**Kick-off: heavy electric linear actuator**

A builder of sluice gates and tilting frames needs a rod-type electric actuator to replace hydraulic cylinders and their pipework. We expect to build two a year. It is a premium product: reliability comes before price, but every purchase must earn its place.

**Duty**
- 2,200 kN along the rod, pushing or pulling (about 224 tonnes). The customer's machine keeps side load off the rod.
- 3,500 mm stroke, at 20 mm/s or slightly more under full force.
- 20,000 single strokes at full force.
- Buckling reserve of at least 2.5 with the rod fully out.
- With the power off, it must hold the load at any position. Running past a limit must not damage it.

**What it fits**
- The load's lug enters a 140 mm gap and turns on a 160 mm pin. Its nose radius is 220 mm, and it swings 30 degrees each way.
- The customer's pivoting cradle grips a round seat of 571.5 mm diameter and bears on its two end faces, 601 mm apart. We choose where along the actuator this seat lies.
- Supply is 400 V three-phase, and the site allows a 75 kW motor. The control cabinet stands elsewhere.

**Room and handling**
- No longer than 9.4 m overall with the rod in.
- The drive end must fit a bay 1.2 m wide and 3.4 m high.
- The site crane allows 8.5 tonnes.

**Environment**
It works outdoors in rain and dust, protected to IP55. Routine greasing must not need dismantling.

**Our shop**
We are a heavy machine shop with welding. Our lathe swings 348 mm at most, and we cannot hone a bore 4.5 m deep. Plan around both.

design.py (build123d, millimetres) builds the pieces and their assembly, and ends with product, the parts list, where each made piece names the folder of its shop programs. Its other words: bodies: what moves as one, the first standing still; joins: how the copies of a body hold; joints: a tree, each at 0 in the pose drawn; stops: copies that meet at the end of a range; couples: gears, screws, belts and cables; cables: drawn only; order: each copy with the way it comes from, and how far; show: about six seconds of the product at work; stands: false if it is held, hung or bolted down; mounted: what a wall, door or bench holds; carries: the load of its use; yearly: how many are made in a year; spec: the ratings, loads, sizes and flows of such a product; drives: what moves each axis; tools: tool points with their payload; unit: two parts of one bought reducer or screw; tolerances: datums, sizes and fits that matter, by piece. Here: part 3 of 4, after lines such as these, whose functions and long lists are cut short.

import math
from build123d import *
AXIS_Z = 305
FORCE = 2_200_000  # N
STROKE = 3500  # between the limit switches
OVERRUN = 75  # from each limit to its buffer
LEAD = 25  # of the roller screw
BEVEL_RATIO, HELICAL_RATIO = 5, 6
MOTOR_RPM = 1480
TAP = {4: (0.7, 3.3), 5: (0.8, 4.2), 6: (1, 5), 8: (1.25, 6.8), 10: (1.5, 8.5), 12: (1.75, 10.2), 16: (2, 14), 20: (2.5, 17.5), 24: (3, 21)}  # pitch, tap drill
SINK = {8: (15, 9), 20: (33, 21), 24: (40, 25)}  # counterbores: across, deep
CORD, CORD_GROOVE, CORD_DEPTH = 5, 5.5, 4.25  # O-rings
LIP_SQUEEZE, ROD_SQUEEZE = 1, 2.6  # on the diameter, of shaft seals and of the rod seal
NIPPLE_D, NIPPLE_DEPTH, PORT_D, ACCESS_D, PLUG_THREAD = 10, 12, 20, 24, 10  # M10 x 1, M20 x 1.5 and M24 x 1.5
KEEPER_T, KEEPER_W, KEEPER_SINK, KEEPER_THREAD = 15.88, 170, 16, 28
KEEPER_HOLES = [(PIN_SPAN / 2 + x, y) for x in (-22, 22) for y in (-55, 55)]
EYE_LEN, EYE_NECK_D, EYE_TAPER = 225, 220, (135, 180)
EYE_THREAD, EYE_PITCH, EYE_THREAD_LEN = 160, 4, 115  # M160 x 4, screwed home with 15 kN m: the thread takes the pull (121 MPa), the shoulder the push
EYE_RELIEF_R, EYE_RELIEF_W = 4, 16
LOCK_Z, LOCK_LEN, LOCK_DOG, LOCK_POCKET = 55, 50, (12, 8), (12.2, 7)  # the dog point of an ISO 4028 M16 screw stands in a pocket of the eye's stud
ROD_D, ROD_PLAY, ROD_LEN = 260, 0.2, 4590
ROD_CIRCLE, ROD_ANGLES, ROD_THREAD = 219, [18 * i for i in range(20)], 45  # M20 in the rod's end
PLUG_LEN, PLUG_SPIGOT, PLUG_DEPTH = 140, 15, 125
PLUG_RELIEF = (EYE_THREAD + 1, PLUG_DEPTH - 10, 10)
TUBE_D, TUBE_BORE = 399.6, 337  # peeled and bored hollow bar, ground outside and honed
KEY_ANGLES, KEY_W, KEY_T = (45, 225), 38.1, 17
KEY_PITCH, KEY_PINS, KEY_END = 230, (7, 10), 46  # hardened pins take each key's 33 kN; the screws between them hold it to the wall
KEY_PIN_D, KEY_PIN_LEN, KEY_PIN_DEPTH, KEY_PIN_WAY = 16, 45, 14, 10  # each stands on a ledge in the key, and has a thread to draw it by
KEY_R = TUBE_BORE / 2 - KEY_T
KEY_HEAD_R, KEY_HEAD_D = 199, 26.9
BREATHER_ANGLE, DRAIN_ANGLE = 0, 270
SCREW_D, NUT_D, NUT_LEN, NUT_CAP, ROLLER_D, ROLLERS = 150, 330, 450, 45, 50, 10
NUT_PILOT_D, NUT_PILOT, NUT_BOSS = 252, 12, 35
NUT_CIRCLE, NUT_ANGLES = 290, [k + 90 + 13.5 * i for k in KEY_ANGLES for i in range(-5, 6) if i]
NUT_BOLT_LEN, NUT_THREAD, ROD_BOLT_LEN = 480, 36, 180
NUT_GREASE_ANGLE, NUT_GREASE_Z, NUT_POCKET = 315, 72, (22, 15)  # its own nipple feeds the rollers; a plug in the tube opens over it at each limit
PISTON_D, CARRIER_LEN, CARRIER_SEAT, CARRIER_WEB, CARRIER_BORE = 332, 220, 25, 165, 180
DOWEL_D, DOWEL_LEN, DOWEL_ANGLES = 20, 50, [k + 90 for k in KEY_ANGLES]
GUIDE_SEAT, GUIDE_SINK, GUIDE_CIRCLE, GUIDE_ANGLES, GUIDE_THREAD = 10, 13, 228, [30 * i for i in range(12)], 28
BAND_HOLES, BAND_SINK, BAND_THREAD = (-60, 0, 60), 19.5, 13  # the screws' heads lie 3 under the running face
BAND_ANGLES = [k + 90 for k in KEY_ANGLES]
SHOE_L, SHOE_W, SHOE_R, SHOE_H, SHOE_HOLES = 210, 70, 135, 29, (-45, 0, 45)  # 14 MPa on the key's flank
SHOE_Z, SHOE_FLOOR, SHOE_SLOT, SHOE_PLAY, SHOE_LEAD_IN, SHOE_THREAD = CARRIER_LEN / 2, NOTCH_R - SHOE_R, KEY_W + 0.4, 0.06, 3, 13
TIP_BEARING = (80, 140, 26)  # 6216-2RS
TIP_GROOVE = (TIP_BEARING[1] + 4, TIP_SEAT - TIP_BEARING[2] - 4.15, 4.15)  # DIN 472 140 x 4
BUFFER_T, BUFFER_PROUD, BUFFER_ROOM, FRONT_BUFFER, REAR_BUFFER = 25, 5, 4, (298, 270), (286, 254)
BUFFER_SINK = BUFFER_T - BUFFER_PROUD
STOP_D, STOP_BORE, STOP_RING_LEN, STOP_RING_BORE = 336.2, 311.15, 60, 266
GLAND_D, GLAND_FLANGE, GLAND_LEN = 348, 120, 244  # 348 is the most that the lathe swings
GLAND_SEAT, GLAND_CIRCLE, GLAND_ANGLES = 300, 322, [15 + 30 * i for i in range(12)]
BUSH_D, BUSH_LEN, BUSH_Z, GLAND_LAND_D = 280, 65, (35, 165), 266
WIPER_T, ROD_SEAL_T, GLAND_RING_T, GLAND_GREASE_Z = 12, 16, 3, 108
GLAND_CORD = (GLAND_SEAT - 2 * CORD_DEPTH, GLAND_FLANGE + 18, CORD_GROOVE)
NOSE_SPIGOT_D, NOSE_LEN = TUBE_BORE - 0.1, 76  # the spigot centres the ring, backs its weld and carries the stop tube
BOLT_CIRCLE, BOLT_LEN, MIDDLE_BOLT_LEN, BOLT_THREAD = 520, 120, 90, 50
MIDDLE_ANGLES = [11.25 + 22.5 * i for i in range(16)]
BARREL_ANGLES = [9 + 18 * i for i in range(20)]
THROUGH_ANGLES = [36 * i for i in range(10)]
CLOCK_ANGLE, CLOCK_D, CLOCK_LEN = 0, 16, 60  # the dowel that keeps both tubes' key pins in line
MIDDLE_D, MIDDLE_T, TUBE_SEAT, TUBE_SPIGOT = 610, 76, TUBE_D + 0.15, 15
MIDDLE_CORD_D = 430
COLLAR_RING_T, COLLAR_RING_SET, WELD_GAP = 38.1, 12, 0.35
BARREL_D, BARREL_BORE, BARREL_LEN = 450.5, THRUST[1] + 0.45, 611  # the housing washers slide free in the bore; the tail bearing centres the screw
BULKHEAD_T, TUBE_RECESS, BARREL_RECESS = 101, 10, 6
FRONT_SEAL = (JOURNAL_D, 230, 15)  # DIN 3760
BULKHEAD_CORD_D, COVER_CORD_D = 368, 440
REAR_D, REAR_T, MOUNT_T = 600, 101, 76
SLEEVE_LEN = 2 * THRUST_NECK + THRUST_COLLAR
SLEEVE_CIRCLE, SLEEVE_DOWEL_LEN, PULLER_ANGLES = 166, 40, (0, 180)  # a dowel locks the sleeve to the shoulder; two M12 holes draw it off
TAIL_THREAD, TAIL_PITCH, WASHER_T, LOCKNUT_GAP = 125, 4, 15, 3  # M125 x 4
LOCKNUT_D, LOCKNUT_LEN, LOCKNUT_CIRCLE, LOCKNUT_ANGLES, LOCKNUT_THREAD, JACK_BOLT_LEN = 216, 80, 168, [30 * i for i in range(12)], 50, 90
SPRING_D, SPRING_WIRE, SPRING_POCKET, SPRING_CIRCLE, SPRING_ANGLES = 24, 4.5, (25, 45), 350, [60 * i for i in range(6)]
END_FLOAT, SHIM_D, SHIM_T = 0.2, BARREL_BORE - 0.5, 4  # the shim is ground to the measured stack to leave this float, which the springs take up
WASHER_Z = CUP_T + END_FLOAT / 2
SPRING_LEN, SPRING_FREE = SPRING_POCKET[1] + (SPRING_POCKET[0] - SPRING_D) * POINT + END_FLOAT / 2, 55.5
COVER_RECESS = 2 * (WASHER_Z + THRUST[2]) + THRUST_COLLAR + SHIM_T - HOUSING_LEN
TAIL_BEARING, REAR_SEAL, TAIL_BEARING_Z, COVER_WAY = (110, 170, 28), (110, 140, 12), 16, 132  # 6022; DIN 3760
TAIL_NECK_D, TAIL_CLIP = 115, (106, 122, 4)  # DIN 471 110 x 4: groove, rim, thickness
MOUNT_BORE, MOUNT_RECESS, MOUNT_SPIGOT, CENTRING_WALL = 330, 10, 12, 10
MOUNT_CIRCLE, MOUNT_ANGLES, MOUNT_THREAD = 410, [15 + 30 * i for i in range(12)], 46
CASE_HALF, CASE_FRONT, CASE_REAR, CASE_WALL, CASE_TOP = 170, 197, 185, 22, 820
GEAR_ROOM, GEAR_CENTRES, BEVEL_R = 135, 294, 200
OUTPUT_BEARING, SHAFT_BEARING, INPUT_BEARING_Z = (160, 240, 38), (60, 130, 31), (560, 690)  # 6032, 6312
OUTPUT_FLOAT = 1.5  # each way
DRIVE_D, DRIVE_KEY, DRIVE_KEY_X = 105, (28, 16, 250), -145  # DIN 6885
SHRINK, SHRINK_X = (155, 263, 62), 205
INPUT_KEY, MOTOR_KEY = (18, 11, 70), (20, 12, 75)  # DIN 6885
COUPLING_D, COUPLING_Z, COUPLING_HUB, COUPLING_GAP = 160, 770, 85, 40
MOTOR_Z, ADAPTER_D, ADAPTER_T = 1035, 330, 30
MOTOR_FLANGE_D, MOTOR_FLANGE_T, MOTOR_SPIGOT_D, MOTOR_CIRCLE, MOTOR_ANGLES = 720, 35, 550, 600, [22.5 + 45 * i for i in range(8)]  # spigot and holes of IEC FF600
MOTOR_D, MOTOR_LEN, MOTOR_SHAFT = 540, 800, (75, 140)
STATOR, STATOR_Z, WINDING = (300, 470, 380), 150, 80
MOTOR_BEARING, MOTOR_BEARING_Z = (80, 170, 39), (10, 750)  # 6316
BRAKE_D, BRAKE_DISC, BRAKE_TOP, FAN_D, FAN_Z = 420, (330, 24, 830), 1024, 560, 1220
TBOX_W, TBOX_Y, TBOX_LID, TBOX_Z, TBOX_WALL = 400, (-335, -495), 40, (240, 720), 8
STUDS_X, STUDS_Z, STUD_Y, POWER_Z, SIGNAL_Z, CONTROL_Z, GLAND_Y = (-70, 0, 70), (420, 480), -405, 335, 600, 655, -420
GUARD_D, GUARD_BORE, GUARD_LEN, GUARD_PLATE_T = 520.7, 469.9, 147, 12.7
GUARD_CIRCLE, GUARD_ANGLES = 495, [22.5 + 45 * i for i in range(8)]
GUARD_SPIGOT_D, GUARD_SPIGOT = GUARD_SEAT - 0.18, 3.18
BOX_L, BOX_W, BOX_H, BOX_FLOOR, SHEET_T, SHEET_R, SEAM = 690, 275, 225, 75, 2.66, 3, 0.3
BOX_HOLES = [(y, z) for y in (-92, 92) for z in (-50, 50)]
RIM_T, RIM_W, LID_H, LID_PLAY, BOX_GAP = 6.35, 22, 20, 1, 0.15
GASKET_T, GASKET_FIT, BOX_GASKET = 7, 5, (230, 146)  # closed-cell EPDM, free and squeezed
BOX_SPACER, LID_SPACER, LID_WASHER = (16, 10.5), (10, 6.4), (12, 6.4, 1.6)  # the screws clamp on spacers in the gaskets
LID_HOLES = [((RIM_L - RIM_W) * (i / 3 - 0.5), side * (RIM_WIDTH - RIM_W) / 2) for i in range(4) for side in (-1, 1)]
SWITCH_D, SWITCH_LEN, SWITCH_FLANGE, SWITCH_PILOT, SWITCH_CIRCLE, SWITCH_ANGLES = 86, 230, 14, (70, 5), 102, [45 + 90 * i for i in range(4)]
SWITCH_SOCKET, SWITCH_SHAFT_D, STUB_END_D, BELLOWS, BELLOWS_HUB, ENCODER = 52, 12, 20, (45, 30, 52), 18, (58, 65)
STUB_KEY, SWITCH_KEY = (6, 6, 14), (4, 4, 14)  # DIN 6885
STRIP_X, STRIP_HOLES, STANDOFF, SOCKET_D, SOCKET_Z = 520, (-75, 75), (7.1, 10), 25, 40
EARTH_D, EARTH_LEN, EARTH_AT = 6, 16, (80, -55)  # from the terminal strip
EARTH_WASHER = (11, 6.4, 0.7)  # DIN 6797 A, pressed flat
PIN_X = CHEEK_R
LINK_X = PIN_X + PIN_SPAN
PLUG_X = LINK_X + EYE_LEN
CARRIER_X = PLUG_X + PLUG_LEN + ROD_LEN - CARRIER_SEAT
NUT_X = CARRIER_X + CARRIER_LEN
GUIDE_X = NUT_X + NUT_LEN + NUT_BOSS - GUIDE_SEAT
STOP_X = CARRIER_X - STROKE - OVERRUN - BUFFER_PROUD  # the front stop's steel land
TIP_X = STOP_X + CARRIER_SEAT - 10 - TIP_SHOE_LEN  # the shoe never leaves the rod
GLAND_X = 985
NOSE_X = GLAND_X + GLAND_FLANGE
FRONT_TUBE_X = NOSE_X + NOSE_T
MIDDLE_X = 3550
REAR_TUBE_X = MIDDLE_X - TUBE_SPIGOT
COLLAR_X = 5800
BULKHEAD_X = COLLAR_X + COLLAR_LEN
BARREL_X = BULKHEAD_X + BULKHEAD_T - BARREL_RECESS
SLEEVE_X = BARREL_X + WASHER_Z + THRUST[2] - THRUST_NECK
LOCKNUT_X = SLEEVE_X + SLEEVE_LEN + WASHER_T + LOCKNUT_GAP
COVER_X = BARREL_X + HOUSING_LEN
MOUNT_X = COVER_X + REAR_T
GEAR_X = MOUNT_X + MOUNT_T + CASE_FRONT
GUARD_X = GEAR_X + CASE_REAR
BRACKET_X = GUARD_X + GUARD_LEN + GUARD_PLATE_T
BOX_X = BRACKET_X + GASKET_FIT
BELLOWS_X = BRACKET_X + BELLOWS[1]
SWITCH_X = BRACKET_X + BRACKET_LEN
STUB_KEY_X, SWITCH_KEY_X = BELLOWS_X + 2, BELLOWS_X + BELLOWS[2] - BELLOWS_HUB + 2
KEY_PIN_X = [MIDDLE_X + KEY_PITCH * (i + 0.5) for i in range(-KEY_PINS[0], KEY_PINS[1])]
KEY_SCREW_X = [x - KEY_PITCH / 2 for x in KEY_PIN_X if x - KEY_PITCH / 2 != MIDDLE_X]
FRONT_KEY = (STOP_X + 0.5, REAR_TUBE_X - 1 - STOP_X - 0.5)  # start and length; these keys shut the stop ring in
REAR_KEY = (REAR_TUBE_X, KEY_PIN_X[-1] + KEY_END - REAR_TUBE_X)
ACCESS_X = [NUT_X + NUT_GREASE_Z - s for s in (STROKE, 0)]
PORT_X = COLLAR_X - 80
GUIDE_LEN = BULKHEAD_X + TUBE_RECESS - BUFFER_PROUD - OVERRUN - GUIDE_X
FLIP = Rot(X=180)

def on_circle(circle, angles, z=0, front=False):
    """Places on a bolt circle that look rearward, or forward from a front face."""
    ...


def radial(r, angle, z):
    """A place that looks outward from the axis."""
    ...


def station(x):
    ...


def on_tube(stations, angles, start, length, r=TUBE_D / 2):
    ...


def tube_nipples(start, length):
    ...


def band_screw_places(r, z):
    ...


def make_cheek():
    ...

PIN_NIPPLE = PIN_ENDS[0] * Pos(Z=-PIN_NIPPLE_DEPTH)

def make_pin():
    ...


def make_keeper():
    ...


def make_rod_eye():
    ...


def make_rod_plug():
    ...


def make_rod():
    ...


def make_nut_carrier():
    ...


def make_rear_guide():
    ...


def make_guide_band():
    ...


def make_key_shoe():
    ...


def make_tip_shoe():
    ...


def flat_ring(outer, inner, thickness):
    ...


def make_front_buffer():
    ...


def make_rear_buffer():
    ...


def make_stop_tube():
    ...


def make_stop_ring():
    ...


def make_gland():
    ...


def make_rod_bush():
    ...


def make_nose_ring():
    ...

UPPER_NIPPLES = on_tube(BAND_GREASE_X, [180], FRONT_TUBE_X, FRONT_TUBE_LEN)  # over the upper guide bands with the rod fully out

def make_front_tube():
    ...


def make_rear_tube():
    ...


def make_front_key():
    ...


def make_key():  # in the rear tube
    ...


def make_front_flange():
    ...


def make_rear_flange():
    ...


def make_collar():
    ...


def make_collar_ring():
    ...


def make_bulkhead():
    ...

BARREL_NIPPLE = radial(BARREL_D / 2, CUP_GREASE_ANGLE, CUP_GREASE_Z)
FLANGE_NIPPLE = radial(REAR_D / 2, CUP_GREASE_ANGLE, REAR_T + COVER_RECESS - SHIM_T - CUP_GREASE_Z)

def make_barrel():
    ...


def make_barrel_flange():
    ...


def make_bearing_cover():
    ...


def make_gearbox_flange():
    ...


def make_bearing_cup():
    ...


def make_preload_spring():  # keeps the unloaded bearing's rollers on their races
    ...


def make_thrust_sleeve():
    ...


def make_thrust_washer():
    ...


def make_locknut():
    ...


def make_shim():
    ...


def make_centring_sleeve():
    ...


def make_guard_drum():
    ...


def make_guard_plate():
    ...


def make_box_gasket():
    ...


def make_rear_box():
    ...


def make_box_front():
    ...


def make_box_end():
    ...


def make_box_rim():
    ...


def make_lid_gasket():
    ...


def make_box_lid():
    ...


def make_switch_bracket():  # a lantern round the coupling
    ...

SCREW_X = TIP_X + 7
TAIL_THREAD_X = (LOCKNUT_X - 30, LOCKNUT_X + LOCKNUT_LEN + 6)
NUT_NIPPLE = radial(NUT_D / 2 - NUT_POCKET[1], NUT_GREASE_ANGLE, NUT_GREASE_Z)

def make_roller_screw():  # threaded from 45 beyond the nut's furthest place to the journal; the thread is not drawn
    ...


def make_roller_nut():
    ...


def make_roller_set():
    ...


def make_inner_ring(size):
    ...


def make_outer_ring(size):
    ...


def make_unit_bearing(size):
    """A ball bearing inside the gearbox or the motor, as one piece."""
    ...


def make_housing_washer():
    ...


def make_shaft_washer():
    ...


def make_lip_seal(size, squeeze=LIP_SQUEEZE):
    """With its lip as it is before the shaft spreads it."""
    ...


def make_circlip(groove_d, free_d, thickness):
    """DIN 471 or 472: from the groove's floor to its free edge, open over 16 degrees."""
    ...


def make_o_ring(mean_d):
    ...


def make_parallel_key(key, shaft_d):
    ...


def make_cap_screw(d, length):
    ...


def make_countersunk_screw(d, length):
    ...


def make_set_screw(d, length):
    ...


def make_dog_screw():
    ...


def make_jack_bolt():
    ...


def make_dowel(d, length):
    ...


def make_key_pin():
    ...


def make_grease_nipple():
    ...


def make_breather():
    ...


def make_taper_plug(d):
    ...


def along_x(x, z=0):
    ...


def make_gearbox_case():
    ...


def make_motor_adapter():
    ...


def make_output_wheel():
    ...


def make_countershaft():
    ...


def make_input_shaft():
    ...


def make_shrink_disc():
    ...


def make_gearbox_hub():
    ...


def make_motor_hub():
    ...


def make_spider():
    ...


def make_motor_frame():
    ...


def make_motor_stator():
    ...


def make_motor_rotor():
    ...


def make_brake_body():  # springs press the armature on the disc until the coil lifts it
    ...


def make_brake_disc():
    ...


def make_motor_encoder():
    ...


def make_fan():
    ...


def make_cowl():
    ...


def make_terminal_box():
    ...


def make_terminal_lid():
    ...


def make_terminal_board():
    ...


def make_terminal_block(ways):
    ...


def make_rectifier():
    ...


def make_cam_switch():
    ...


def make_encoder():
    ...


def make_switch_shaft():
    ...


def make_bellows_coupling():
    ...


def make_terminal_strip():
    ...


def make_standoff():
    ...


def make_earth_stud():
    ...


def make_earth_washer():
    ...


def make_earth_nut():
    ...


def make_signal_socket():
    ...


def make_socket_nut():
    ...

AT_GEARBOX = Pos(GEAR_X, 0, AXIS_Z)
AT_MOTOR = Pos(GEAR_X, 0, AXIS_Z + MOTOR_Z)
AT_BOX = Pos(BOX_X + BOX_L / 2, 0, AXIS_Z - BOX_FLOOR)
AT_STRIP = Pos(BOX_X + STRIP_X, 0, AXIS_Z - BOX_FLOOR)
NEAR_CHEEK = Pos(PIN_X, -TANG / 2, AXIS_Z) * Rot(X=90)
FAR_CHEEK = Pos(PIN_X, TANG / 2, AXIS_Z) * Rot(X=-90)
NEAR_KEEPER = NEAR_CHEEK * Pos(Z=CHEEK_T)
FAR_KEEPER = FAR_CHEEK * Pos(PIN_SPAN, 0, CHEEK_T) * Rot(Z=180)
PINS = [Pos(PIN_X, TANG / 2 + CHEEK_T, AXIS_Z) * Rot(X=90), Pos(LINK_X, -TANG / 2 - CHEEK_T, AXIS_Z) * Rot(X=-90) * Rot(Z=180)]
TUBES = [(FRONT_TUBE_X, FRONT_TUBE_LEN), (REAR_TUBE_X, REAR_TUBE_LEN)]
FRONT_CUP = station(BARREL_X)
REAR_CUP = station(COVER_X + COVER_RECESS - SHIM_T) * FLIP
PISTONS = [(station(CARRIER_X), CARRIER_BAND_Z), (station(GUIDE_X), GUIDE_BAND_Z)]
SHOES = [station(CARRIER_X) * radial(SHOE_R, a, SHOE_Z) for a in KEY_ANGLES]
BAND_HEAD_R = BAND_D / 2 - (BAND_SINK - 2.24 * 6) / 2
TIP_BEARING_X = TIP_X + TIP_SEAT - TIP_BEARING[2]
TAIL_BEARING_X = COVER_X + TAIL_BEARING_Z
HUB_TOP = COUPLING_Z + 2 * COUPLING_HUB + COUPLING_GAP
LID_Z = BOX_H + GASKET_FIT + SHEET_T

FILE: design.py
if __name__ == "__main__":
    cheek, pin, keeper, band, shoe, bush, ring = make_cheek(), make_pin(), make_keeper(), make_guide_band(), make_key_shoe(), make_rod_bush(), make_collar_ring()
    front_key, key, key_pin, jack_bolt = make_front_key(), make_key(), make_key_pin(), make_jack_bolt()
    cup, spring, housing_washer, shaft_washer = make_bearing_cup(), make_preload_spring(), make_housing_washer(), make_shaft_washer()
    nipple, dowel, standoff = make_grease_nipple(), make_dowel(DOWEL_D, DOWEL_LEN), make_standoff()
    gland_clip = make_circlip(BUSH_D + 3, BUSH_D - 12, GLAND_RING_T)
    output_bearing, shaft_bearing, motor_bearing = (make_unit_bearing(size) for size in (OUTPUT_BEARING, SHAFT_BEARING, MOTOR_BEARING))
    flange_bolt, middle_bolt, through_bolt, gearbox_bolt = make_cap_screw(24, BOLT_LEN), make_cap_screw(24, MIDDLE_BOLT_LEN), make_cap_screw(20, 220), make_cap_screw(20, 90)
    rod_bolt, nut_bolt, drain_plug, access_plug = make_cap_screw(20, ROD_BOLT_LEN), make_cap_screw(20, NUT_BOLT_LEN), make_taper_plug(PORT_D), make_taper_plug(ACCESS_D)
    guide_screw, motor_screw, gland_screw, guard_screw = make_cap_screw(12, 110), make_cap_screw(20, 40), make_cap_screw(12, 150), make_cap_screw(12, 180)
    keeper_screw, shoe_screw, box_screw, lid_screw, switch_screw, strip_screw = make_cap_screw(12, 40), make_cap_screw(8, 16), make_cap_screw(10, 25), make_cap_screw(6, 16), make_cap_screw(6, 25), make_cap_screw(4, 10)
    box_spacer, lid_spacer, lid_washer = flat_ring(*BOX_SPACER, GASKET_FIT), flat_ring(*LID_SPACER, GASKET_FIT), flat_ring(*LID_WASHER)
    key_screw, band_screw, bellows_screw = make_countersunk_screw(12, 45), make_countersunk_screw(6, 16), make_set_screw(6, 12)

    assembly = Compound(children=[
        station(COLLAR_X) * make_collar(),  # Collar-1
        *[station(x) * ring for x in (COLLAR_X, BULKHEAD_X - COLLAR_RING_SET - COLLAR_RING_T)],  # Collar ring
        station(REAR_TUBE_X) * make_rear_tube(),  # Rear tube-1
        station(MIDDLE_X) * make_rear_flange(),  # Rear flange-1
        station(MIDDLE_X - MIDDLE_T) * make_front_flange(),  # Front flange-1
        station(FRONT_TUBE_X) * make_front_tube(),  # Front tube-1
        station(NOSE_X) * make_nose_ring(),  # Nose ring-1
        station(NOSE_X + NOSE_LEN) * make_stop_tube(),  # Stop tube-1
        station(STOP_X - STOP_RING_LEN) * make_stop_ring(),  # Stop ring-1
        station(STOP_X - BUFFER_SINK) * make_front_buffer(),  # Front buffer-1
        station(MIDDLE_X - CORD_DEPTH / 2) * make_o_ring(MIDDLE_CORD_D),  # Middle O-ring-1
        station(MIDDLE_X) * on_circle(BOLT_CIRCLE, [CLOCK_ANGLE], -CLOCK_LEN / 2)[0] * make_dowel(CLOCK_D, CLOCK_LEN),  # Flange dowel-1
        *[station(MIDDLE_X + MIDDLE_T - SINK[24][1]) * p * middle_bolt for p in on_circle(BOLT_CIRCLE, MIDDLE_ANGLES)],  # Middle bolt
        *[station(BULKHEAD_X + BULKHEAD_T - SINK[24][1]) * p * flange_bolt for p in on_circle(BOLT_CIRCLE, BARREL_ANGLES)],  # Flange bolt
        *[station(MOUNT_X - SINK[24][1]) * p * flange_bolt for p in on_circle(BOLT_CIRCLE, BARREL_ANGLES)],  # Flange bolt
        *[station(FRONT_KEY[0]) * radial(KEY_R, a, FRONT_KEY[1] / 2) * front_key for a in KEY_ANGLES],  # Front key
        *[station(REAR_KEY[0]) * radial(KEY_R, a, REAR_KEY[1] / 2) * key for a in KEY_ANGLES],  # Key
        *[station(tube[0]) * p * key_screw for tube in TUBES for p in on_tube(KEY_SCREW_X, KEY_ANGLES, *tube, KEY_HEAD_R)],  # Key screw
        *[station(tube[0]) * p * key_pin for tube in TUBES for p in on_tube(KEY_PIN_X, KEY_ANGLES, *tube, TUBE_BORE / 2 - KEY_PIN_DEPTH)],  # Key pin
        *[p * nipple for p in (station(GLAND_X) * radial(GLAND_D / 2, 0, GLAND_GREASE_Z), station(BARREL_X) * BARREL_NIPPLE)],  # Grease nipple
        *[station(tube[0]) * p * nipple for tube in TUBES for p in tube_nipples(*tube)],  # Grease nipple

        *[p * nipple for p in (station(NUT_X) * NUT_NIPPLE, PINS[0] * PIN_NIPPLE, PINS[1] * PIN_NIPPLE, station(COVER_X - REAR_T) * FLANGE_NIPPLE)],  # Grease nipple
        *[station(FRONT_TUBE_X) * p * nipple for p in UPPER_NIPPLES],  # Grease nipple
        *[station(x) * radial(TUBE_D / 2 - 0.5, NUT_GREASE_ANGLE, 0) * access_plug for x in ACCESS_X],  # Access plug
        station(PORT_X) * radial(TUBE_D / 2, BREATHER_ANGLE, 0) * make_breather(),  # Breather-1
        *[station(x) * radial(d / 2 - 0.5, DRAIN_ANGLE, 0) * drain_plug for x, d in ((PORT_X, TUBE_D), (BARREL_X + BARREL_LEN / 2, BARREL_D))],  # Drain plug
        station(GLAND_X) * make_gland(),  # Gland-1
        *[station(GLAND_X + z) * bush for z in BUSH_Z],  # Rod bush
        station(GLAND_X + WIPER_T) * FLIP * make_lip_seal((ROD_D - ROD_PLAY, BUSH_D, WIPER_T)),  # Wiper-1
        station(GLAND_X + BUSH_Z[0] - ROD_SEAL_T) * make_lip_seal((ROD_D - ROD_PLAY, BUSH_D, ROD_SEAL_T), ROD_SQUEEZE),  # Rod seal-1
        *[station(GLAND_X + z) * gland_clip for z in (BUSH_Z[0] - ROD_SEAL_T - GLAND_RING_T, BUSH_Z[1] + BUSH_LEN)],  # Gland circlip
        station(GLAND_X + GLAND_CORD[1] + CORD_GROOVE / 2) * make_o_ring(GLAND_SEAT - CORD_DEPTH),  # Gland O-ring-1
        *[station(GLAND_X) * p * gland_screw for p in on_circle(GLAND_CIRCLE, GLAND_ANGLES, front=True)],  # Gland screw
        station(BULKHEAD_X) * make_bulkhead(),  # Bulkhead-1
        station(BARREL_X) * make_barrel(),  # Barrel-1
        station(COVER_X - REAR_T) * make_barrel_flange(),  # Barrel flange-1
        station(BULKHEAD_X + TUBE_RECESS + CORD_DEPTH / 2) * make_o_ring(BULKHEAD_CORD_D),  # Bulkhead O-ring-1
        station(BULKHEAD_X + TUBE_RECESS - BUFFER_PROUD) * make_rear_buffer(),  # Rear buffer-1
        station(BARREL_X - FRONT_SEAL[2]) * make_lip_seal(FRONT_SEAL),  # Front shaft seal-1
        *[p * cup for p in (FRONT_CUP, REAR_CUP)],  # Bearing cup
        *[c * p * spring for c in (FRONT_CUP, REAR_CUP) for p in on_circle(SPRING_CIRCLE, SPRING_ANGLES, WASHER_Z - SPRING_LEN)],  # Preload spring
        *[p * Pos(Z=WASHER_Z) * housing_washer for p in (FRONT_CUP, REAR_CUP)],  # Thrust bearing housing washer
        *[p * Pos(Z=WASHER_Z) * shaft_washer for p in (FRONT_CUP, REAR_CUP)],  # Thrust bearing shaft washer
        station(SLEEVE_X) * make_thrust_sleeve(),  # Thrust sleeve-1
        station(SLEEVE_X) * on_circle(SLEEVE_CIRCLE, [CLOCK_ANGLE], -SLEEVE_DOWEL_LEN / 2)[0] * make_dowel(CLOCK_D, SLEEVE_DOWEL_LEN),  # Sleeve dowel-1
        station(SLEEVE_X + SLEEVE_LEN) * make_thrust_washer(),  # Thrust washer-1
        station(LOCKNUT_X) * make_locknut(),  # Locknut-1
        *[station(LOCKNUT_X - LOCKNUT_GAP) * p * jack_bolt for p in on_circle(LOCKNUT_CIRCLE, LOCKNUT_ANGLES, JACK_BOLT_LEN)],  # Jack bolt
        station(COVER_X + COVER_RECESS - SHIM_T) * make_shim(),  # Shim-1
        station(COVER_X) * make_bearing_cover(),  # Bearing cover-1
        station(COVER_X + CORD_DEPTH / 2) * make_o_ring(COVER_CORD_D),  # Cover O-ring-1
        station(TAIL_BEARING_X) * make_inner_ring(TAIL_BEARING),  # Tail bearing inner ring-1
        station(TAIL_BEARING_X) * make_outer_ring(TAIL_BEARING),  # Tail bearing outer ring-1
        station(TAIL_BEARING_X + TAIL_BEARING[2]) * make_circlip(*TAIL_CLIP),  # Tail circlip-1
        station(MOUNT_X - MOUNT_RECESS) * FLIP * make_lip_seal(REAR_SEAL),  # Rear shaft seal-1
        station(MOUNT_X - MOUNT_RECESS) * make_centring_sleeve(),  # Centring sleeve-1
        station(MOUNT_X) * make_gearbox_flange(),  # Gearbox flange-1
        *[station(MOUNT_X + SINK[20][1]) * p * gearbox_bolt for p in on_circle(MOUNT_CIRCLE, MOUNT_ANGLES, front=True)],  # Gearbox bolt
        *[station(COVER_X - REAR_T + SINK[20][1]) * p * through_bolt for p in on_circle(BOLT_CIRCLE, THROUGH_ANGLES, front=True)],  # Through bolt
        station(SCREW_X) * make_roller_screw(),  # Roller screw-1
        station(NUT_X) * make_roller_nut(),  # Roller nut-1
        station(NUT_X) * make_roller_set(),  # Roller set-1
        station(TIP_X) * make_tip_shoe(),  # Tip shoe-1
        station(TIP_BEARING_X) * make_inner_ring(TIP_BEARING),  # Tip bearing inner ring-1
        station(TIP_BEARING_X) * make_outer_ring(TIP_BEARING),  # Tip bearing outer ring-1
        station(TIP_BEARING_X - 2.5) * make_circlip(76.5, 91, 2.5),  # Tip circlip-1
        station(TIP_BEARING_X - 4) * make_circlip(TIP_GROOVE[0], 122, 4),  # Shoe circlip-1
        station(PLUG_X + PLUG_LEN) * make_rod(),  # Rod-1
        station(PLUG_X) * make_rod_plug(),  # Rod plug-1
        station(CARRIER_X) * make_nut_carrier(),  # Nut carrier-1
        station(GUIDE_X) * make_rear_guide(),  # Rear guide-1
        *[p * Pos(Z=z) * Rot(Z=a) * band for p, z in PISTONS for a in BAND_ANGLES],  # Guide band
        *[p * q * band_screw for p, z in PISTONS for q in band_screw_places(BAND_HEAD_R, z)],  # Band screw
        *[p * shoe for p in SHOES],  # Key shoe
        *[p * Pos(x, 0, SHOE_FLOOR - SINK[8][1]) * shoe_screw for p in SHOES for x in SHOE_HOLES],  # Shoe screw
        *[station(NUT_X) * p * dowel for p in on_circle(NUT_CIRCLE, DOWEL_ANGLES, -DOWEL_LEN / 2)],  # Nut dowel
        *[station(CARRIER_X) * p * rod_bolt for p in on_circle(ROD_CIRCLE, ROD_ANGLES, CARRIER_WEB)],  # Rod bolt
        *[station(NUT_X) * p * nut_bolt for p in on_circle(NUT_CIRCLE, NUT_ANGLES, NUT_LEN)],  # Nut bolt
        *[station(GUIDE_X + GUIDE_LEN - GUIDE_SINK) * p * guide_screw for p in on_circle(GUIDE_CIRCLE, GUIDE_ANGLES)],  # Guide screw
        station(LINK_X) * make_rod_eye(),  # Rod eye-1
        station(PLUG_X) * radial(EYE_THREAD / 2 - LOCK_POCKET[1] + LOCK_LEN, 0, LOCK_Z) * make_dog_screw(),  # Eye set screw-1
        *[p * cheek for p in (NEAR_CHEEK, FAR_CHEEK)],  # Cheek
        PINS[0] * pin,  # Clevis pin-1
        PINS[1] * pin,  # Link pin-1
        *[p * keeper for p in (NEAR_KEEPER, FAR_KEEPER)],  # Keeper
        *[p * Pos(x, y, KEEPER_T) * keeper_screw for p in (NEAR_KEEPER, FAR_KEEPER) for x, y in KEEPER_HOLES],  # Keeper screw
        AT_GEARBOX * make_gearbox_case(),  # Gearbox case-1
        AT_GEARBOX * make_motor_adapter(),  # Motor adapter-1
        station(GEAR_X) * make_output_wheel(),  # Output wheel-1
        AT_GEARBOX * along_x(0, GEAR_CENTRES) * make_countershaft(),  # Countershaft-1
        AT_GEARBOX * make_input_shaft(),  # Input shaft-1
        *[station(GEAR_X + x) * output_bearing for x in (-GEAR_ROOM - OUTPUT_BEARING[2], GEAR_ROOM)],  # Output bearing
        *[AT_GEARBOX * along_x(x, GEAR_CENTRES) * shaft_bearing for x in (-GEAR_ROOM - SHAFT_BEARING[2], GEAR_ROOM)],  # Gearbox bearing
        *[AT_GEARBOX * Pos(Z=z) * shaft_bearing for z in INPUT_BEARING_Z],  # Gearbox bearing
        station(GEAR_X + DRIVE_KEY_X) * make_parallel_key(DRIVE_KEY, DRIVE_D),  # Drive key-1
        station(GEAR_X + SHRINK_X) * make_shrink_disc(),  # Shrink disc-1
        AT_GEARBOX * Pos(Z=COUPLING_Z + 7) * make_parallel_key(INPUT_KEY, SHAFT_BEARING[0]),  # Input key-1
        AT_GEARBOX * Pos(Z=COUPLING_Z) * make_gearbox_hub(),  # Gearbox hub-1
        AT_GEARBOX * Pos(Z=COUPLING_Z + COUPLING_HUB + 4) * make_spider(),  # Spider-1
        AT_GEARBOX * Pos(Z=HUB_TOP) * FLIP * make_motor_hub(),  # Motor hub-1
        AT_GEARBOX * Pos(Z=HUB_TOP) * FLIP * radial(MOTOR_SHAFT[0] / 2 + 0.4 * MOTOR_KEY[1] + 20, 0, 30) * make_set_screw(10, 20),  # Hub set screw-1
        AT_MOTOR * Pos(Z=-MOTOR_SHAFT[1] + 5) * make_parallel_key(MOTOR_KEY, MOTOR_SHAFT[0]),  # Motor key-1
        AT_MOTOR * make_motor_frame(),  # Motor frame-1
        AT_MOTOR * Pos(Z=STATOR_Z) * make_motor_stator(),  # Motor stator-1
        AT_MOTOR * make_motor_rotor(),  # Motor rotor-1
        *[AT_MOTOR * Pos(Z=z) * motor_bearing for z in MOTOR_BEARING_Z],  # Motor bearing
        AT_MOTOR * make_brake_body(),  # Brake body-1
        AT_MOTOR * make_brake_disc(),  # Brake disc-1
        AT_MOTOR * Pos(Z=BRAKE_TOP) * make_motor_encoder(),  # Motor encoder-1
        AT_MOTOR * make_fan(),  # Fan-1
        AT_MOTOR * make_cowl(),  # Cowl-1
        AT_MOTOR * make_terminal_box(),  # Terminal box-1
        AT_MOTOR * make_terminal_lid(),  # Terminal lid-1
        AT_MOTOR * make_terminal_board(),  # Terminal board-1
        AT_MOTOR * Pos(-100, TBOX_Y[0] - TBOX_WALL, CONTROL_Z) * Rot(X=90) * make_rectifier(),  # Brake rectifier-1
        AT_MOTOR * Pos(50, TBOX_Y[0] - TBOX_WALL, CONTROL_Z) * Rot(X=90) * make_terminal_block(16),  # Control terminals-1
        *[AT_MOTOR * p * motor_screw for p in on_circle(MOTOR_CIRCLE, MOTOR_ANGLES, MOTOR_FLANGE_T - SINK[20][1])],  # Motor screw
        station(GUARD_X) * make_guard_drum(),  # Guard drum-1
        station(GUARD_X + GUARD_LEN) * make_guard_plate(),  # Guard plate-1
        *[station(BRACKET_X) * p * guard_screw for p in on_circle(GUARD_CIRCLE, GUARD_ANGLES)],  # Guard screw
        station(BOX_X - GASKET_FIT) * make_box_gasket(),  # Box gasket-1
        *[station(BOX_X - GASKET_FIT) * Pos(y, z) * box_spacer for y, z in BOX_HOLES],  # Box spacer
        AT_BOX * make_rear_box(),  # Rear box-1
        station(BOX_X) * make_box_front(),  # Box front-1
        station(BOX_X + BOX_L - RIM_T) * make_box_end(),  # Box end-1
        AT_BOX * Pos(Z=BOX_H - RIM_T) * make_box_rim(),  # Box rim-1
        AT_BOX * Pos(Z=BOX_H) * make_lid_gasket(),  # Lid gasket-1
        AT_BOX * Pos(Z=LID_Z) * FLIP * make_box_lid(),  # Box lid-1
        *[AT_BOX * Pos(x, y, BOX_H) * lid_spacer for x, y in LID_HOLES],  # Lid spacer
        *[AT_BOX * Pos(x, y, LID_Z) * lid_washer for x, y in LID_HOLES],  # Sealing washer
        *[AT_BOX * Pos(x, y, LID_Z + LID_WASHER[2]) * lid_screw for x, y in LID_HOLES],  # Lid screw
        station(BRACKET_X) * make_switch_bracket(),  # Switch bracket-1
        *[station(GUARD_X + GUARD_LEN - GUARD_SPIGOT) * p * switch_screw for p in on_circle(SWITCH_CIRCLE, SWITCH_ANGLES, front=True)],  # Switch screw
        *[station(BOX_X + RIM_T) * Pos(y, z) * box_screw for y, z in BOX_HOLES],  # Box screw
        station(SWITCH_X) * make_cam_switch(),  # Cam switch-1
        station(SWITCH_X + SWITCH_LEN) * make_encoder(),  # Encoder-1
        station(SWITCH_X) * make_switch_shaft(),  # Switch shaft-1
        *[station(SWITCH_X + SWITCH_FLANGE) * p * switch_screw for p in on_circle(SWITCH_CIRCLE, SWITCH_ANGLES)],  # Switch screw
        station(BELLOWS_X) * make_bellows_coupling(),  # Bellows coupling-1
        station(STUB_KEY_X) * make_parallel_key(STUB_KEY, STUB_END_D),  # Stub key-1
        station(SWITCH_KEY_X) * make_parallel_key(SWITCH_KEY, SWITCH_SHAFT_D),  # Switch key-1
        *[station(BELLOWS_X) * radial(d / 2 + 12, 90, z) * bellows_screw for d, z in ((STUB_END_D, BELLOWS_HUB / 2), (SWITCH_SHAFT_D, BELLOWS[2] - BELLOWS_HUB / 2))],  # Bellows set screw
        *[AT_STRIP * Pos(0, y) * standoff for y in STRIP_HOLES],  # Standoff
        AT_STRIP * Pos(Z=STANDOFF[1]) * make_terminal_strip(),  # Terminal strip-1
        *[AT_STRIP * Pos(0, y, STANDOFF[1] + 3) * strip_screw for y in STRIP_HOLES],  # Strip screw
        AT_STRIP * Pos(*EARTH_AT) * make_earth_stud(),  # Earth stud-1
        AT_STRIP * Pos(*EARTH_AT, SHEET_T) * make_earth_washer(),  # Earth washer-1
        AT_STRIP * Pos(*EARTH_AT, SHEET_T + EARTH_WASHER[2]) * make_earth_nut(),  # Earth nut-1
        station(BOX_X + BOX_L) * Pos(0, SOCKET_Z) * make_signal_socket(),  # Signal socket-1
        station(BOX_X + BOX_L - RIM_T - 4) * Pos(0, SOCKET_Z) * make_socket_nut(),  # Socket nut-1
    ])


def copies(name, count, first=1):
    return [f"{name}-{k}" for k in range(first, first + count)]


def made(folder, material, finish, **more):
    return {"folder": folder, "material": material, "finish": finish, **more}


def bought(name, finish, grams, material="steel", **more):
    return {"bought": name, "finish": finish, "material": material, "grams": grams, **more}


def point(place, *at):
    return list((place * Pos(*at)).position)


def thread(male, d, pitch, start, end):
    return {"male": male, "d": d, "pitch": pitch, "from": list(start), "to": list(end)}


def tapped_in(places, d, depth):
    return [thread(False, d, TAP[d][0], point(p, 0, 0, 0), point(p, 0, 0, -depth)) for p in places]


def put(names, way=None, travel=0):
    return {"put": [names] if isinstance(names, str) else names, **({"from": way, "travel": travel} if way else {})}


def one_by_one(names, way, travel):
    return [put(name, way, travel) for name in names]


def outward(angle):
    return [0, math.cos(math.radians(angle)), math.sin(math.radians(angle))]


def cable(d, finish, place, *spots):
    """Through spots (x, y, z, direction) of a place on the frame."""
    return {"d": d, "finish": finish, "through": [["frame", point(place, x, y, z), list(way)] for x, y, z, way in spots]}


FRONT, REAR, FAR, NEAR, ABOVE, BELOW = [-1, 0, 0], [1, 0, 0], [0, 1, 0], [0, -1, 0], [0, 0, 1], [0, 0, -1]
S235, S355, CRMO, BRONZE, DC01 = "mild steel S235", "structural steel S355", "alloy steel 42CrMo4", "phosphor bronze", "steel DC01"
GREY, CLEVIS_GREY, TEAL, MOTOR_GREY, BOX_GREY = "#a5a39c paint", "#7d7c76 paint", "#0a4a6c paint", "#8e8ca4 paint", "#76848a paint"
SCREW_SET = "planetary roller screw 150 x 25 with cylindrical nut and lubrication hole, static rating 6,300 kN, dynamic rating at least 3,110 kN, nut drilled and ends ground to order"
GEARBOX = f"bevel-helical gearbox 30:1, 15 kN m, hollow output 105 floating {OUTPUT_FLOAT} each way, with IEC flange"
MOTOR = "three-phase brake motor 400 V 75 kW 1480 rpm IP55, with 800 N m spring brake, rectifier for DC-side switching, shaft encoder and PTC thermal protector"
COUPLING = "jaw coupling size 75, 1,920 N m"
THRUST_BEARING = "spherical roller thrust bearing 29440 E, 200 x 400 x 122, dynamic rating 3,200 kN, static 9,000 kN"
SWITCH = "geared cam limit switch 160:1, four contacts 24 V 3 A, with multi-turn absolute encoder"
GEARBOX_PARTS = ["Gearbox case-1", "Motor adapter-1", "Output wheel-1", "Countershaft-1", "Input shaft-1", *copies("Output bearing", 2), *copies("Gearbox bearing", 4)]
MOTOR_PARTS = ["Motor frame-1", "Motor stator-1", "Motor rotor-1", *copies("Motor bearing", 2), "Brake body-1", "Brake disc-1", "Motor encoder-1", "Fan-1", "Cowl-1",
               "Terminal box-1", "Terminal lid-1", "Terminal board-1", "Brake rectifier-1", "Control terminals-1"]
ON_AXIS = lambda x: [x, 0, AXIS_Z]
ROD_SPEED = MOTOR_RPM / (BEVEL_RATIO * HELICAL_RATIO) * LEAD / 60
BACK_Y = TBOX_Y[0] - TBOX_WALL
STRIP_TOP = STANDOFF[1] + 43 - BOX_FLOOR
AT_WIRING = Pos(BOX_X, 0, AXIS_Z)


def piston_steps(first):
    """Two guide bands and their screws."""
    return [step for k, a in enumerate(BAND_ANGLES) for step in (
        put(f"Guide band-{first + k}", outward(a), 200),
        *[put(f"Band screw-{3 * (first + k - 1) + i + 1}", outward(a + b), 30) for i, b in enumerate(BAND_HOLES)])]


def key_steps(name, k, way):
    """A tube's two keys go in from the middle joint, and are screwed and then pinned from outside."""
    steps = [put(copies(name, 2), way, 2300)]
    for kind, stations in (("Key screw", KEY_SCREW_X), ("Key pin", KEY_PIN_X)):
        counts = [len(on_tube(stations, [0], *tube)) for tube in TUBES]
        steps += [put(copies(kind, counts[k], 1 + 2 * sum(counts[:k]) + i * counts[k]), outward(a), 60) for i, a in enumerate(KEY_ANGLES)]
    return steps


def cup_steps(k, way):
    return [put(f"Bearing cup-{k}"), put(copies("Preload spring", 6, 6 * k - 5), way, 100), put(f"Thrust bearing housing washer-{k}", way, 120)]


product = {
    "name": "Heavy electric linear actuator, 2,200 kN",
    "yearly": 2,
    "pieces": {
        "Collar": made("collar", S355, GREY),
        "Collar ring": made("collar_ring", S355, GREY),
        "Rear tube": made("rear_tube", S355, GREY),
        "Rear flange": made("rear_flange", S355, GREY),
        "Front flange": made("front_flange", S355, GREY),
        "Front tube": made("front_tube", S355, GREY),
        "Nose ring": made("nose_ring", S355, GREY),
        "Stop tube": made("stop_tube", S355, "steel"),
        "Stop ring": made("stop_ring", S355, "steel"),
        "Front key": made("front_key", "steel C45", "steel"),
        "Key": made("key", "steel C45", "steel"),
        "Gland": made("gland", S355, GREY),
        "Rod bush": made("rod_bush", BRONZE, "bronze"),
        "Bulkhead": made("bulkhead", S355, GREY),
        "Barrel": made("barrel", S355, GREY),
        "Barrel flange": made("barrel_flange", S355, GREY),
        "Rear buffer": made("rear_buffer", "rubber NBR", "black rubber"),
        "Front buffer": made("front_buffer", "rubber NBR", "black rubber"),
        "Bearing cup": made("bearing_cup", S355, "steel"),
        "Preload spring": made("preload_spring", "spring steel", "blackened steel"),
        "Thrust sleeve": made("thrust_sleeve", CRMO, "steel"),
        "Thrust washer": made("thrust_washer", CRMO, "steel"),
        "Locknut": made("locknut", CRMO, "steel", threads=[thread(False, TAIL_THREAD, TAIL_PITCH, (0, 0, LOCKNUT_LEN), (0, 0, 0))]),
        "Shim": made("shim", S355, "steel"),
        "Bearing cover": made("bearing_cover", S355, GREY),
        "Centring sleeve": made("centring_sleeve", S355, "steel"),
        "Gearbox flange": made("gearbox_flange", S355, GREY),
        "Tip shoe": made("tip_shoe", BRONZE, "bronze"),
        # Rod and plug are longer than the shop's bath: a plater hard chromes them as one
        "Rod": made("rod", S355, "chrome"),
        "Rod plug": made("rod_plug", S355, "chrome", threads=[thread(False, EYE_THREAD, EYE_PITCH, (0, 0, 0), (0, 0, PLUG_RELIEF[1]))]),
        "Nut carrier": made("nut_carrier", CRMO, "steel"),
        "Rear guide": made("rear_guide", S355, "steel"),
        "Guide band": made("guide_band", BRONZE, "bronze"),
        "Key shoe": made("key_shoe", BRONZE, "bronze"),
        "Rod eye": made("rod_eye", CRMO, CLEVIS_GREY, threads=[thread(True, EYE_THREAD, EYE_PITCH, (0, 0, EYE_LEN + EYE_THREAD_LEN), (0, 0, EYE_LEN + EYE_RELIEF_W))]),
        "Cheek": made("cheek", CRMO, CLEVIS_GREY),
        "Clevis pin": made("clevis_pin", CRMO, "chrome"),
        "Link pin": made("link_pin", CRMO, "#3f45a8 paint"),
        "Keeper": made("keeper", S355, CLEVIS_GREY),
        "Guard drum": made("guard_drum", S355, GREY),
        "Guard plate": made("guard_plate", S355, GREY),
        "Box gasket": made("box_gasket", "foam", "black rubber"),
        "Rear box": made("rear_box", DC01, BOX_GREY),
        "Box front": made("box_front", S235, BOX_GREY),
        "Box end": made("box_end", S235, BOX_GREY),
        "Box rim": made("box_rim", S235, BOX_GREY),
        "Lid gasket": made("lid_gasket", "foam", "black rubber"),
        "Box lid": made("box_lid", DC01, "#8c9aa0 paint"),
        "Switch bracket": made("switch_bracket", S355, "zinc steel"),
        "Roller screw": bought(SCREW_SET, "steel", 762000, threads=[thread(True, TAIL_THREAD, TAIL_PITCH, (0, 0, TAIL_THREAD_X[1] - SCREW_X), (0, 0, TAIL_THREAD_X[0] - SCREW_X))]),
        "Roller nut": bought(SCREW_SET, "steel", 131000, threads=[*tapped_in(on_circle(GUIDE_CIRCLE, GUIDE_ANGLES, NUT_LEN + NUT_BOSS), 12, GUIDE_THREAD),
                                                                  thread(False, NIPPLE_D, 1, point(NUT_NIPPLE, 0, 0, 0), point(NUT_NIPPLE, 0, 0, -NIPPLE_DEPTH))]),
        "Roller set": bought(SCREW_SET, "chrome", 54000),
        "Thrust bearing housing washer": bought(THRUST_BEARING, "steel", 25000),
        "Thrust bearing shaft washer": bought(THRUST_BEARING, "chrome", 47000),
        "Tail bearing inner ring": bought("ball bearing 6022, 110 x 170 x 28", "steel", 1080),
        "Tail bearing outer ring": bought("ball bearing 6022, 110 x 170 x 28", "steel", 870),
        "Tip bearing inner ring": bought("sealed ball bearing 6216-2RS, 80 x 140 x 26", "steel", 780),
        "Tip bearing outer ring": bought("sealed ball bearing 6216-2RS, 80 x 140 x 26", "steel", 650),
        "Gearbox case": bought(GEARBOX, TEAL, 430000, "cast iron", threads=tapped_in([along_x(-CASE_FRONT) * p for p in on_circle(MOUNT_CIRCLE, MOUNT_ANGLES, front=True)], 20, 42)
                               + tapped_in([along_x(CASE_REAR) * p for p in on_circle(GUARD_CIRCLE, GUARD_ANGLES)], 12, 28)),
        "Motor adapter": bought(GEARBOX, "#6b6872 paint", 68000, "cast iron", threads=tapped_in(on_circle(MOTOR_CIRCLE, MOTOR_ANGLES, MOTOR_Z), 20, ADAPTER_T)),
        "Output wheel": bought(GEARBOX, "steel", 130000),
        "Countershaft": bought(GEARBOX, "steel", 45000),
        "Input shaft": bought(GEARBOX, "steel", 10700),
        "Output bearing": bought(GEARBOX, "chrome", 5000),
        "Gearbox bearing": bought(GEARBOX, "chrome", 1700),
        "Shrink disc": bought("shrink disc clamp 155 x 263, 20 kN m on a 105 shaft", "blackened steel", 13500),
        "Gearbox hub": bought(COUPLING, "steel", 8500),
        "Motor hub": bought(COUPLING, "steel", 7500, threads=tapped_in([radial(62.5, 0, 30)], 10, 20)),
        "Spider": bought(COUPLING, "#c8501e plastic", 340, "TPU"),
        "Drive key": bought("parallel key DIN 6885 A 28 x 16 x 250", "steel", 860),
        "Input key": bought("parallel key DIN 6885 A 18 x 11 x 70", "steel", 100),
        "Motor key": bought("parallel key DIN 6885 A 20 x 12 x 75", "steel", 130),
        "Motor frame": bought(MOTOR, MOTOR_GREY, 175000, "aluminium"),
        "Motor stator": bought(MOTOR, "copper", 235000),
        "Motor rotor": bought(MOTOR, "#77747a paint", 175000),
        "Motor bearing": bought(MOTOR, "chrome", 3600),
        "Brake body": bought(MOTOR, "blackened steel", 100000),
        "Brake disc": bought(MOTOR, "#8a6a48 plastic", 8000),
        "Motor encoder": bought(MOTOR, "aluminium", 2400, "aluminium"),
        "Fan": bought(MOTOR, "black plastic", 7000, "PP"),
        "Cowl": bought(MOTOR, MOTOR_GREY, 22000),
        "Terminal box": bought(MOTOR, MOTOR_GREY, 10000, "aluminium"),
        "Terminal lid": bought(MOTOR, MOTOR_GREY, 7000, "aluminium"),
        "Terminal board": bought(MOTOR, "#6a4a30 plastic", 2500, "bakelite"),
        "Brake rectifier": bought(MOTOR, "black plastic", 120, "PC"),
        "Control terminals": bought(MOTOR, "grey plastic", 220, "PA6"),
        "Cam switch": bought(SWITCH, "#d8b830 plastic", 2600, "PA6-GF30"),
        "Encoder": bought(SWITCH, "aluminium", 350, "aluminium"),
        "Switch shaft": bought(SWITCH, "steel", 270),
        "Bellows coupling": bought("bellows coupling 45 x 52, keyed bores 20 and 12, for 0.25 of offset", "aluminium", 160, "aluminium",
                                   threads=tapped_in([radial(BELLOWS[0] / 2, 90, z) for z in (BELLOWS_HUB / 2, BELLOWS[2] - BELLOWS_HUB / 2)], 6, 12)),
        "Stub key": bought("parallel key DIN 6885 A 6 x 6 x 14", "steel", 3.6),
        "Switch key": bought("parallel key DIN 6885 A 4 x 4 x 14", "steel", 1.6),
        "Terminal strip": bought("terminal strip, 16 ways 2.5 mm2, on a 35 mm rail", "grey plastic", 260, "PA6"),
        "Signal socket": bought("M23 panel socket, 19 poles, keyed, IP67", "nickel", 90, "brass", threads=[thread(True, SOCKET_D, 1.5, (0, 0, 0), (0, 0, -14))]),
        "Socket nut": bought("lock nut M25 x 1.5", "nickel", 12, "brass", threads=[thread(False, SOCKET_D, 1.5, (0, 0, 0), (0, 0, 4))]),
        "Wiper": bought("rod wiper 260 x 280 x 12, metal case", "black rubber", 200, "TPU"),
        "Rod seal": bought("rod seal 260 x 280 x 16", "#2a62a8 plastic", 110, "TPU"),
        "Front shaft seal": bought("shaft seal DIN 3760 200 x 230 x 15", "black rubber", 220, "rubber NBR"),
        "Rear shaft seal": bought("shaft seal DIN 3760 110 x 140 x 12", "black rubber", 110, "rubber NBR"),
        "Middle O-ring": {"bought": f"ORING {MIDDLE_CORD_D - CORD}x{CORD}"},
        "Bulkhead O-ring": {"bought": f"ORING {BULKHEAD_CORD_D - CORD}x{CORD}"},
        "Cover O-ring": {"bought": f"ORING {COVER_CORD_D - CORD}x{CORD}"},
        "Gland O-ring": {"bought": f"ORING {round(GLAND_SEAT - CORD_DEPTH - CORD)}x{CORD}"},
        "Gland circlip": bought("snap ring for bores SB 280 x 3", "blackened steel", 150, "spring steel"),
        "Shoe circlip": bought("circlip DIN 472 140 x 4", "blackened steel", 110, "spring steel"),
        "Tail circlip": bought("circlip DIN 471 110 x 4", "blackened steel", 80, "spring steel"),
        "Tip circlip": bought("circlip DIN 471 80 x 2.5", "blackened steel", 30, "spring steel"),
        "Grease nipple": bought("grease nipple DIN 71412 A M10 x 1", "stainless steel", 7, "stainless steel", threads=[thread(True, NIPPLE_D, 1, (0, 0, 0), (0, 0, -6))]),
        "Breather": bought("breather filter M20 x 1.5, 150 litres a minute", "stainless steel", 250, "stainless steel", threads=[thread(True, PORT_D, 1.5, (0, 0, 0), (0, 0, -14))]),

        "Drain plug": bought("taper plug DIN 906 M20 x 1.5", "stainless steel", 20, "stainless steel", threads=[thread(True, PORT_D, 1.5, (0, 0, 0), (0, 0, -PLUG_THREAD))]),
        "Access plug": bought("taper plug DIN 906 M24 x 1.5", "stainless steel", 30, "stainless steel", threads=[thread(True, ACCESS_D, 1.5, (0, 0, 0), (0, 0, -PLUG_THREAD))]),
        # Screws from M12 up are grade 12.9, or 10.9 if countersunk, and none of them is electroplated. Those on the rod, the keys and the couplings are set in threadlocker;
        # the keys' screws and pins, the breather and the guard's joints in sealant. Neither compound is drawn, nor the caps on the lifting holes
        # Rod bolts and nut bolts are tightened to 550 N m: each ring of twenty clamps with 3,200 kN
        "Flange bolt": bought("socket cap screw ISO 4762 M24 x 120, grade 12.9, zinc flake coated", "zinc steel", 580, threads=[thread(True, 24, TAP[24][0], (0, 0, 0), (0, 0, -BOLT_LEN))]),
        "Middle bolt": bought("socket cap screw ISO 4762 M24 x 90, grade 12.9, zinc flake coated", "zinc steel", 470, threads=[thread(True, 24, TAP[24][0], (0, 0, 0), (0, 0, -MIDDLE_BOLT_LEN))]),
        "Key pin": bought(f"hardened dowel pin with draw thread ISO 8735 A {KEY_PIN_D} x {KEY_PIN_LEN}", "steel", 62),
        "Flange dowel": {"bought": f"ISO2338 {CLOCK_D}x{CLOCK_LEN}"},
        "Nut dowel": {"bought": f"ISO2338 {DOWEL_D}x{DOWEL_LEN}"},
        "Sleeve dowel": {"bought": f"ISO2338 {CLOCK_D}x{SLEEVE_DOWEL_LEN}"},
        "Jack bolt": {"bought": f"ISO4017 M20x{JACK_BOLT_LEN}", "finish": "blackened steel"},
        "Rod bolt": {"bought": f"ISO4762 M20x{ROD_BOLT_LEN}"},
        "Nut bolt": bought(f"long socket cap screw DIN 912 M20 x {NUT_BOLT_LEN}, grade 12.9", "blackened steel", 1270, threads=[thread(True, 20, TAP[20][0], (0, 0, 0), (0, 0, -NUT_BOLT_LEN))]),
        "Through bolt": {"bought": "ISO4762 M20x220"},
        "Gearbox bolt": {"bought": "ISO4762 M20x90"},
        "Guide screw": {"bought": "ISO4762 M12x110"},
        "Motor screw": {"bought": "ISO4762 M20x40"},
        "Gland screw": {"bought": "ISO4762 M12x150"},
        "Guard screw": {"bought": "ISO4762 M12x180"},
        "Keeper screw": {"bought": "ISO4762 M12x40"},
        "Shoe screw": {"bought": "ISO4762 M8x16"},
        "Box screw": {"bought": "ISO4762 M10x25"},
        "Lid screw": {"bought": "ISO4762 M6x16"},
        "Switch screw": {"bought": "ISO4762 M6x25"},
        "Strip screw": {"bought": "ISO4762 M4x10"},
        "Key screw": {"bought": "ISO10642 M12x45"},
        "Band screw": {"bought": "ISO10642 M6x16"},
        "Eye set screw": bought(f"set screw with dog point ISO 4028 M16 x {LOCK_LEN}", "blackened steel", 62, threads=[thread(True, 16, TAP[16][0], (0, 0, 0), (0, 0, LOCK_DOG[1] - LOCK_LEN))]),
        "Hub set screw": {"bought": "ISO4026 M10x20"},
        "Bellows set screw": {"bought": "ISO4026 M6x12"},
        "Box spacer": bought("spacer sleeve 16 x 10.5 x 5", "stainless steel", 4.5, "stainless steel"),
        "Lid spacer": bought("spacer sleeve 10 x 6.4 x 5", "stainless steel", 1.8, "stainless steel"),
        "Sealing washer": {"bought": "NYLON M6"},
        "Standoff": {"bought": "STANDOFF M4x10"},
        "Earth stud": {"bought": f"STUD M{EARTH_D}x{EARTH_LEN}"},
        "Earth washer": bought("toothed lock washer DIN 6797 A 6.4", "zinc steel", 0.3, "spring steel"),
        "Earth nut": {"bought": f"ISO4032 M{EARTH_D}"},
    },
    "bodies": {
        "frame": ["Collar-1"],
        "rod": ["Rod-1", "Rod plug-1", "Nut carrier-1", "Rear guide-1", "Roller nut-1", "Roller set-1", "Rod eye-1", "Eye set screw-1", "Clevis pin-1", "Link pin-1",
                *copies("Cheek", 2), *copies("Keeper", 2), *copies("Keeper screw", 8), *copies("Guide band", 4), *copies("Band screw", 12), *copies("Key shoe", 2),
                *copies("Shoe screw", 6), *copies("Nut dowel", 2), *copies("Rod bolt", 20), *copies("Nut bolt", 20), *copies("Guide screw", 12), *copies("Grease nipple", 3, 10)],
        "screw": ["Roller screw-1", "Thrust sleeve-1", "Sleeve dowel-1", "Thrust washer-1", "Locknut-1", *copies("Jack bolt", 12), *copies("Thrust bearing shaft washer", 2),
                  "Tail bearing inner ring-1", "Tail circlip-1", "Tip bearing inner ring-1", "Tip circlip-1", "Drive key-1", "Output wheel-1", "Shrink disc-1",
                  "Bellows coupling-1", "Stub key-1", "Switch key-1", *copies("Bellows set screw", 2), "Switch shaft-1"],
        "tip shoe": ["Tip shoe-1", "Tip bearing outer ring-1", "Shoe circlip-1"],
        "countershaft": ["Countershaft-1"],
        "motor shaft": ["Motor rotor-1", "Brake disc-1", "Fan-1", "Motor key-1", "Motor hub-1", "Hub set screw-1", "Spider-1", "Gearbox hub-1", "Input key-1", "Input shaft-1"],
    },
    "joins": [
        # Bevelled, full-penetration MIG butts at both ends of the barrel (65 MPa, roots ground out with its bore), at the nose ring (61 MPa)
        # and at the rod's plug (78 MPa), which is welded with the clevis set level. Fillets of 16 mm at the middle flanges and 10 mm in the collar,
        # three stitches inside the stop tube, TIG on the box. Beads and bevels are not drawn
        ["Stop tube-1", "Nose ring-1", "weld"], ["Nose ring-1", "Front tube-1", "weld"], ["Front flange-1", "Front tube-1", "weld"], ["Rear flange-1", "Rear tube-1", "weld"],
        *[[ring, other, "weld"] for ring in copies("Collar ring", 2) for other in ("Rear tube-1", "Collar-1")],
        ["Bulkhead-1", "Barrel-1", "weld"], ["Barrel flange-1", "Barrel-1", "weld"],
        ["Rod plug-1", "Rod-1", "weld"], *[[name, "Rear box-1", "weld"] for name in ("Box front-1", "Box end-1", "Box rim-1")],
        *[[name, "Gland-1", "press"] for name in (*copies("Rod bush", 2), "Wiper-1")],
        ["Front shaft seal-1", "Bulkhead-1", "press"], ["Rear shaft seal-1", "Bearing cover-1", "press"],
        ["Flange dowel-1", "Rear flange-1", "press"], ["Sleeve dowel-1", "Roller screw-1", "press"], *[[name, "Nut carrier-1", "press"] for name in copies("Nut dowel", 2)],
        *[[name, "Front tube-1" if k < 2 * KEY_PINS[0] else "Rear tube-1", "press"] for k, name in enumerate(copies("Key pin", 2 * sum(KEY_PINS)))],
        *[[name, "Thrust sleeve-1", "press"] for name in copies("Thrust bearing shaft washer", 2)],
        ["Tail bearing inner ring-1", "Roller screw-1", "press"], ["Tip bearing inner ring-1", "Roller screw-1", "press"],
        ["Rear buffer-1", "Bulkhead-1", "glue"], ["Front buffer-1", "Stop ring-1", "glue"],
        # Circlips are sprung with pliers and let into their grooves
        *[[name, "Gland-1", "snap"] for name in copies("Gland circlip", 2)], ["Shoe circlip-1", "Tip shoe-1", "snap"],
        ["Tail circlip-1", "Roller screw-1", "snap"], ["Tip circlip-1", "Roller screw-1", "snap"],
        ["Shrink disc-1", "Output wheel-1", "clamp"],
        # Clinched into the sheet
        *[[name, "Rear box-1", "press"] for name in (*copies("Standoff", 2), "Earth stud-1")],
    ],
    "joints": [
        {"name": "stroke", "type": "slide", "on": "frame", "moves": "rod", "at": ON_AXIS(GLAND_X + BUSH_Z[0] + BUSH_LEN / 2), "axis": FRONT, "range": [-OVERRUN, STROKE + OVERRUN]},
        {"name": "screw", "type": "hinge", "on": "frame", "moves": "screw", "at": ON_AXIS(TAIL_BEARING_X + TAIL_BEARING[2] / 2), "axis": REAR},
        {"name": "tip bearing", "type": "hinge", "on": "screw", "moves": "tip shoe", "at": ON_AXIS(TIP_BEARING_X + TIP_BEARING[2] / 2), "axis": REAR},
        {"name": "countershaft", "type": "hinge", "on": "frame", "moves": "countershaft", "at": [GEAR_X, 0, AXIS_Z + GEAR_CENTRES], "axis": REAR},
        {"name": "motor", "type": "hinge", "on": "frame", "moves": "motor shaft", "at": [GEAR_X, 0, AXIS_Z + MOTOR_Z + MOTOR_BEARING_Z[0] + MOTOR_BEARING[2] / 2], "axis": ABOVE},
    ],
    "couples": [
        {"follows": "screw", "drive": "stroke", "ratio": 360 / LEAD, "between": ["Roller screw-1", "Roller nut-1"], "unit": True},
        {"follows": "countershaft", "drive": "screw", "ratio": -HELICAL_RATIO, "between": ["Countershaft-1", "Output wheel-1"], "unit": True},
        {"follows": "motor", "drive": "countershaft", "ratio": BEVEL_RATIO, "between": ["Input shaft-1", "Countershaft-1"], "unit": True},
    ],
    "stops": [  # under power the cam switch stops the rod short of them; 5 further on, steel meets steel
        {"joint": "stroke", "at": -OVERRUN, "between": ["Rear guide-1", "Rear buffer-1"]},
        {"joint": "stroke", "at": STROKE + OVERRUN, "between": ["Nut carrier-1", "Front buffer-1"]},
    ],
    # 484 N m x 30 x 0.94 x 0.85 x 2 pi / 25 mm = 2,900 kN; the inverter limits the work to 2,200 kN. The load drives back with 225 N m at the brake
    "drives": [{"joint": "stroke", "by": ["Motor stator-1", "Motor rotor-1"], "rated": FORCE, "peak": 2_900_000, "speed": round(ROD_SPEED, 1), "brake": True}],
    "tools": [{"on": "Clevis pin-1", "at": ON_AXIS(PIN_X), "payload_kg": 224_000}],
    "carries": [{"on": ["Clevis pin-1"], "newtons": FORCE, "way": FRONT}],
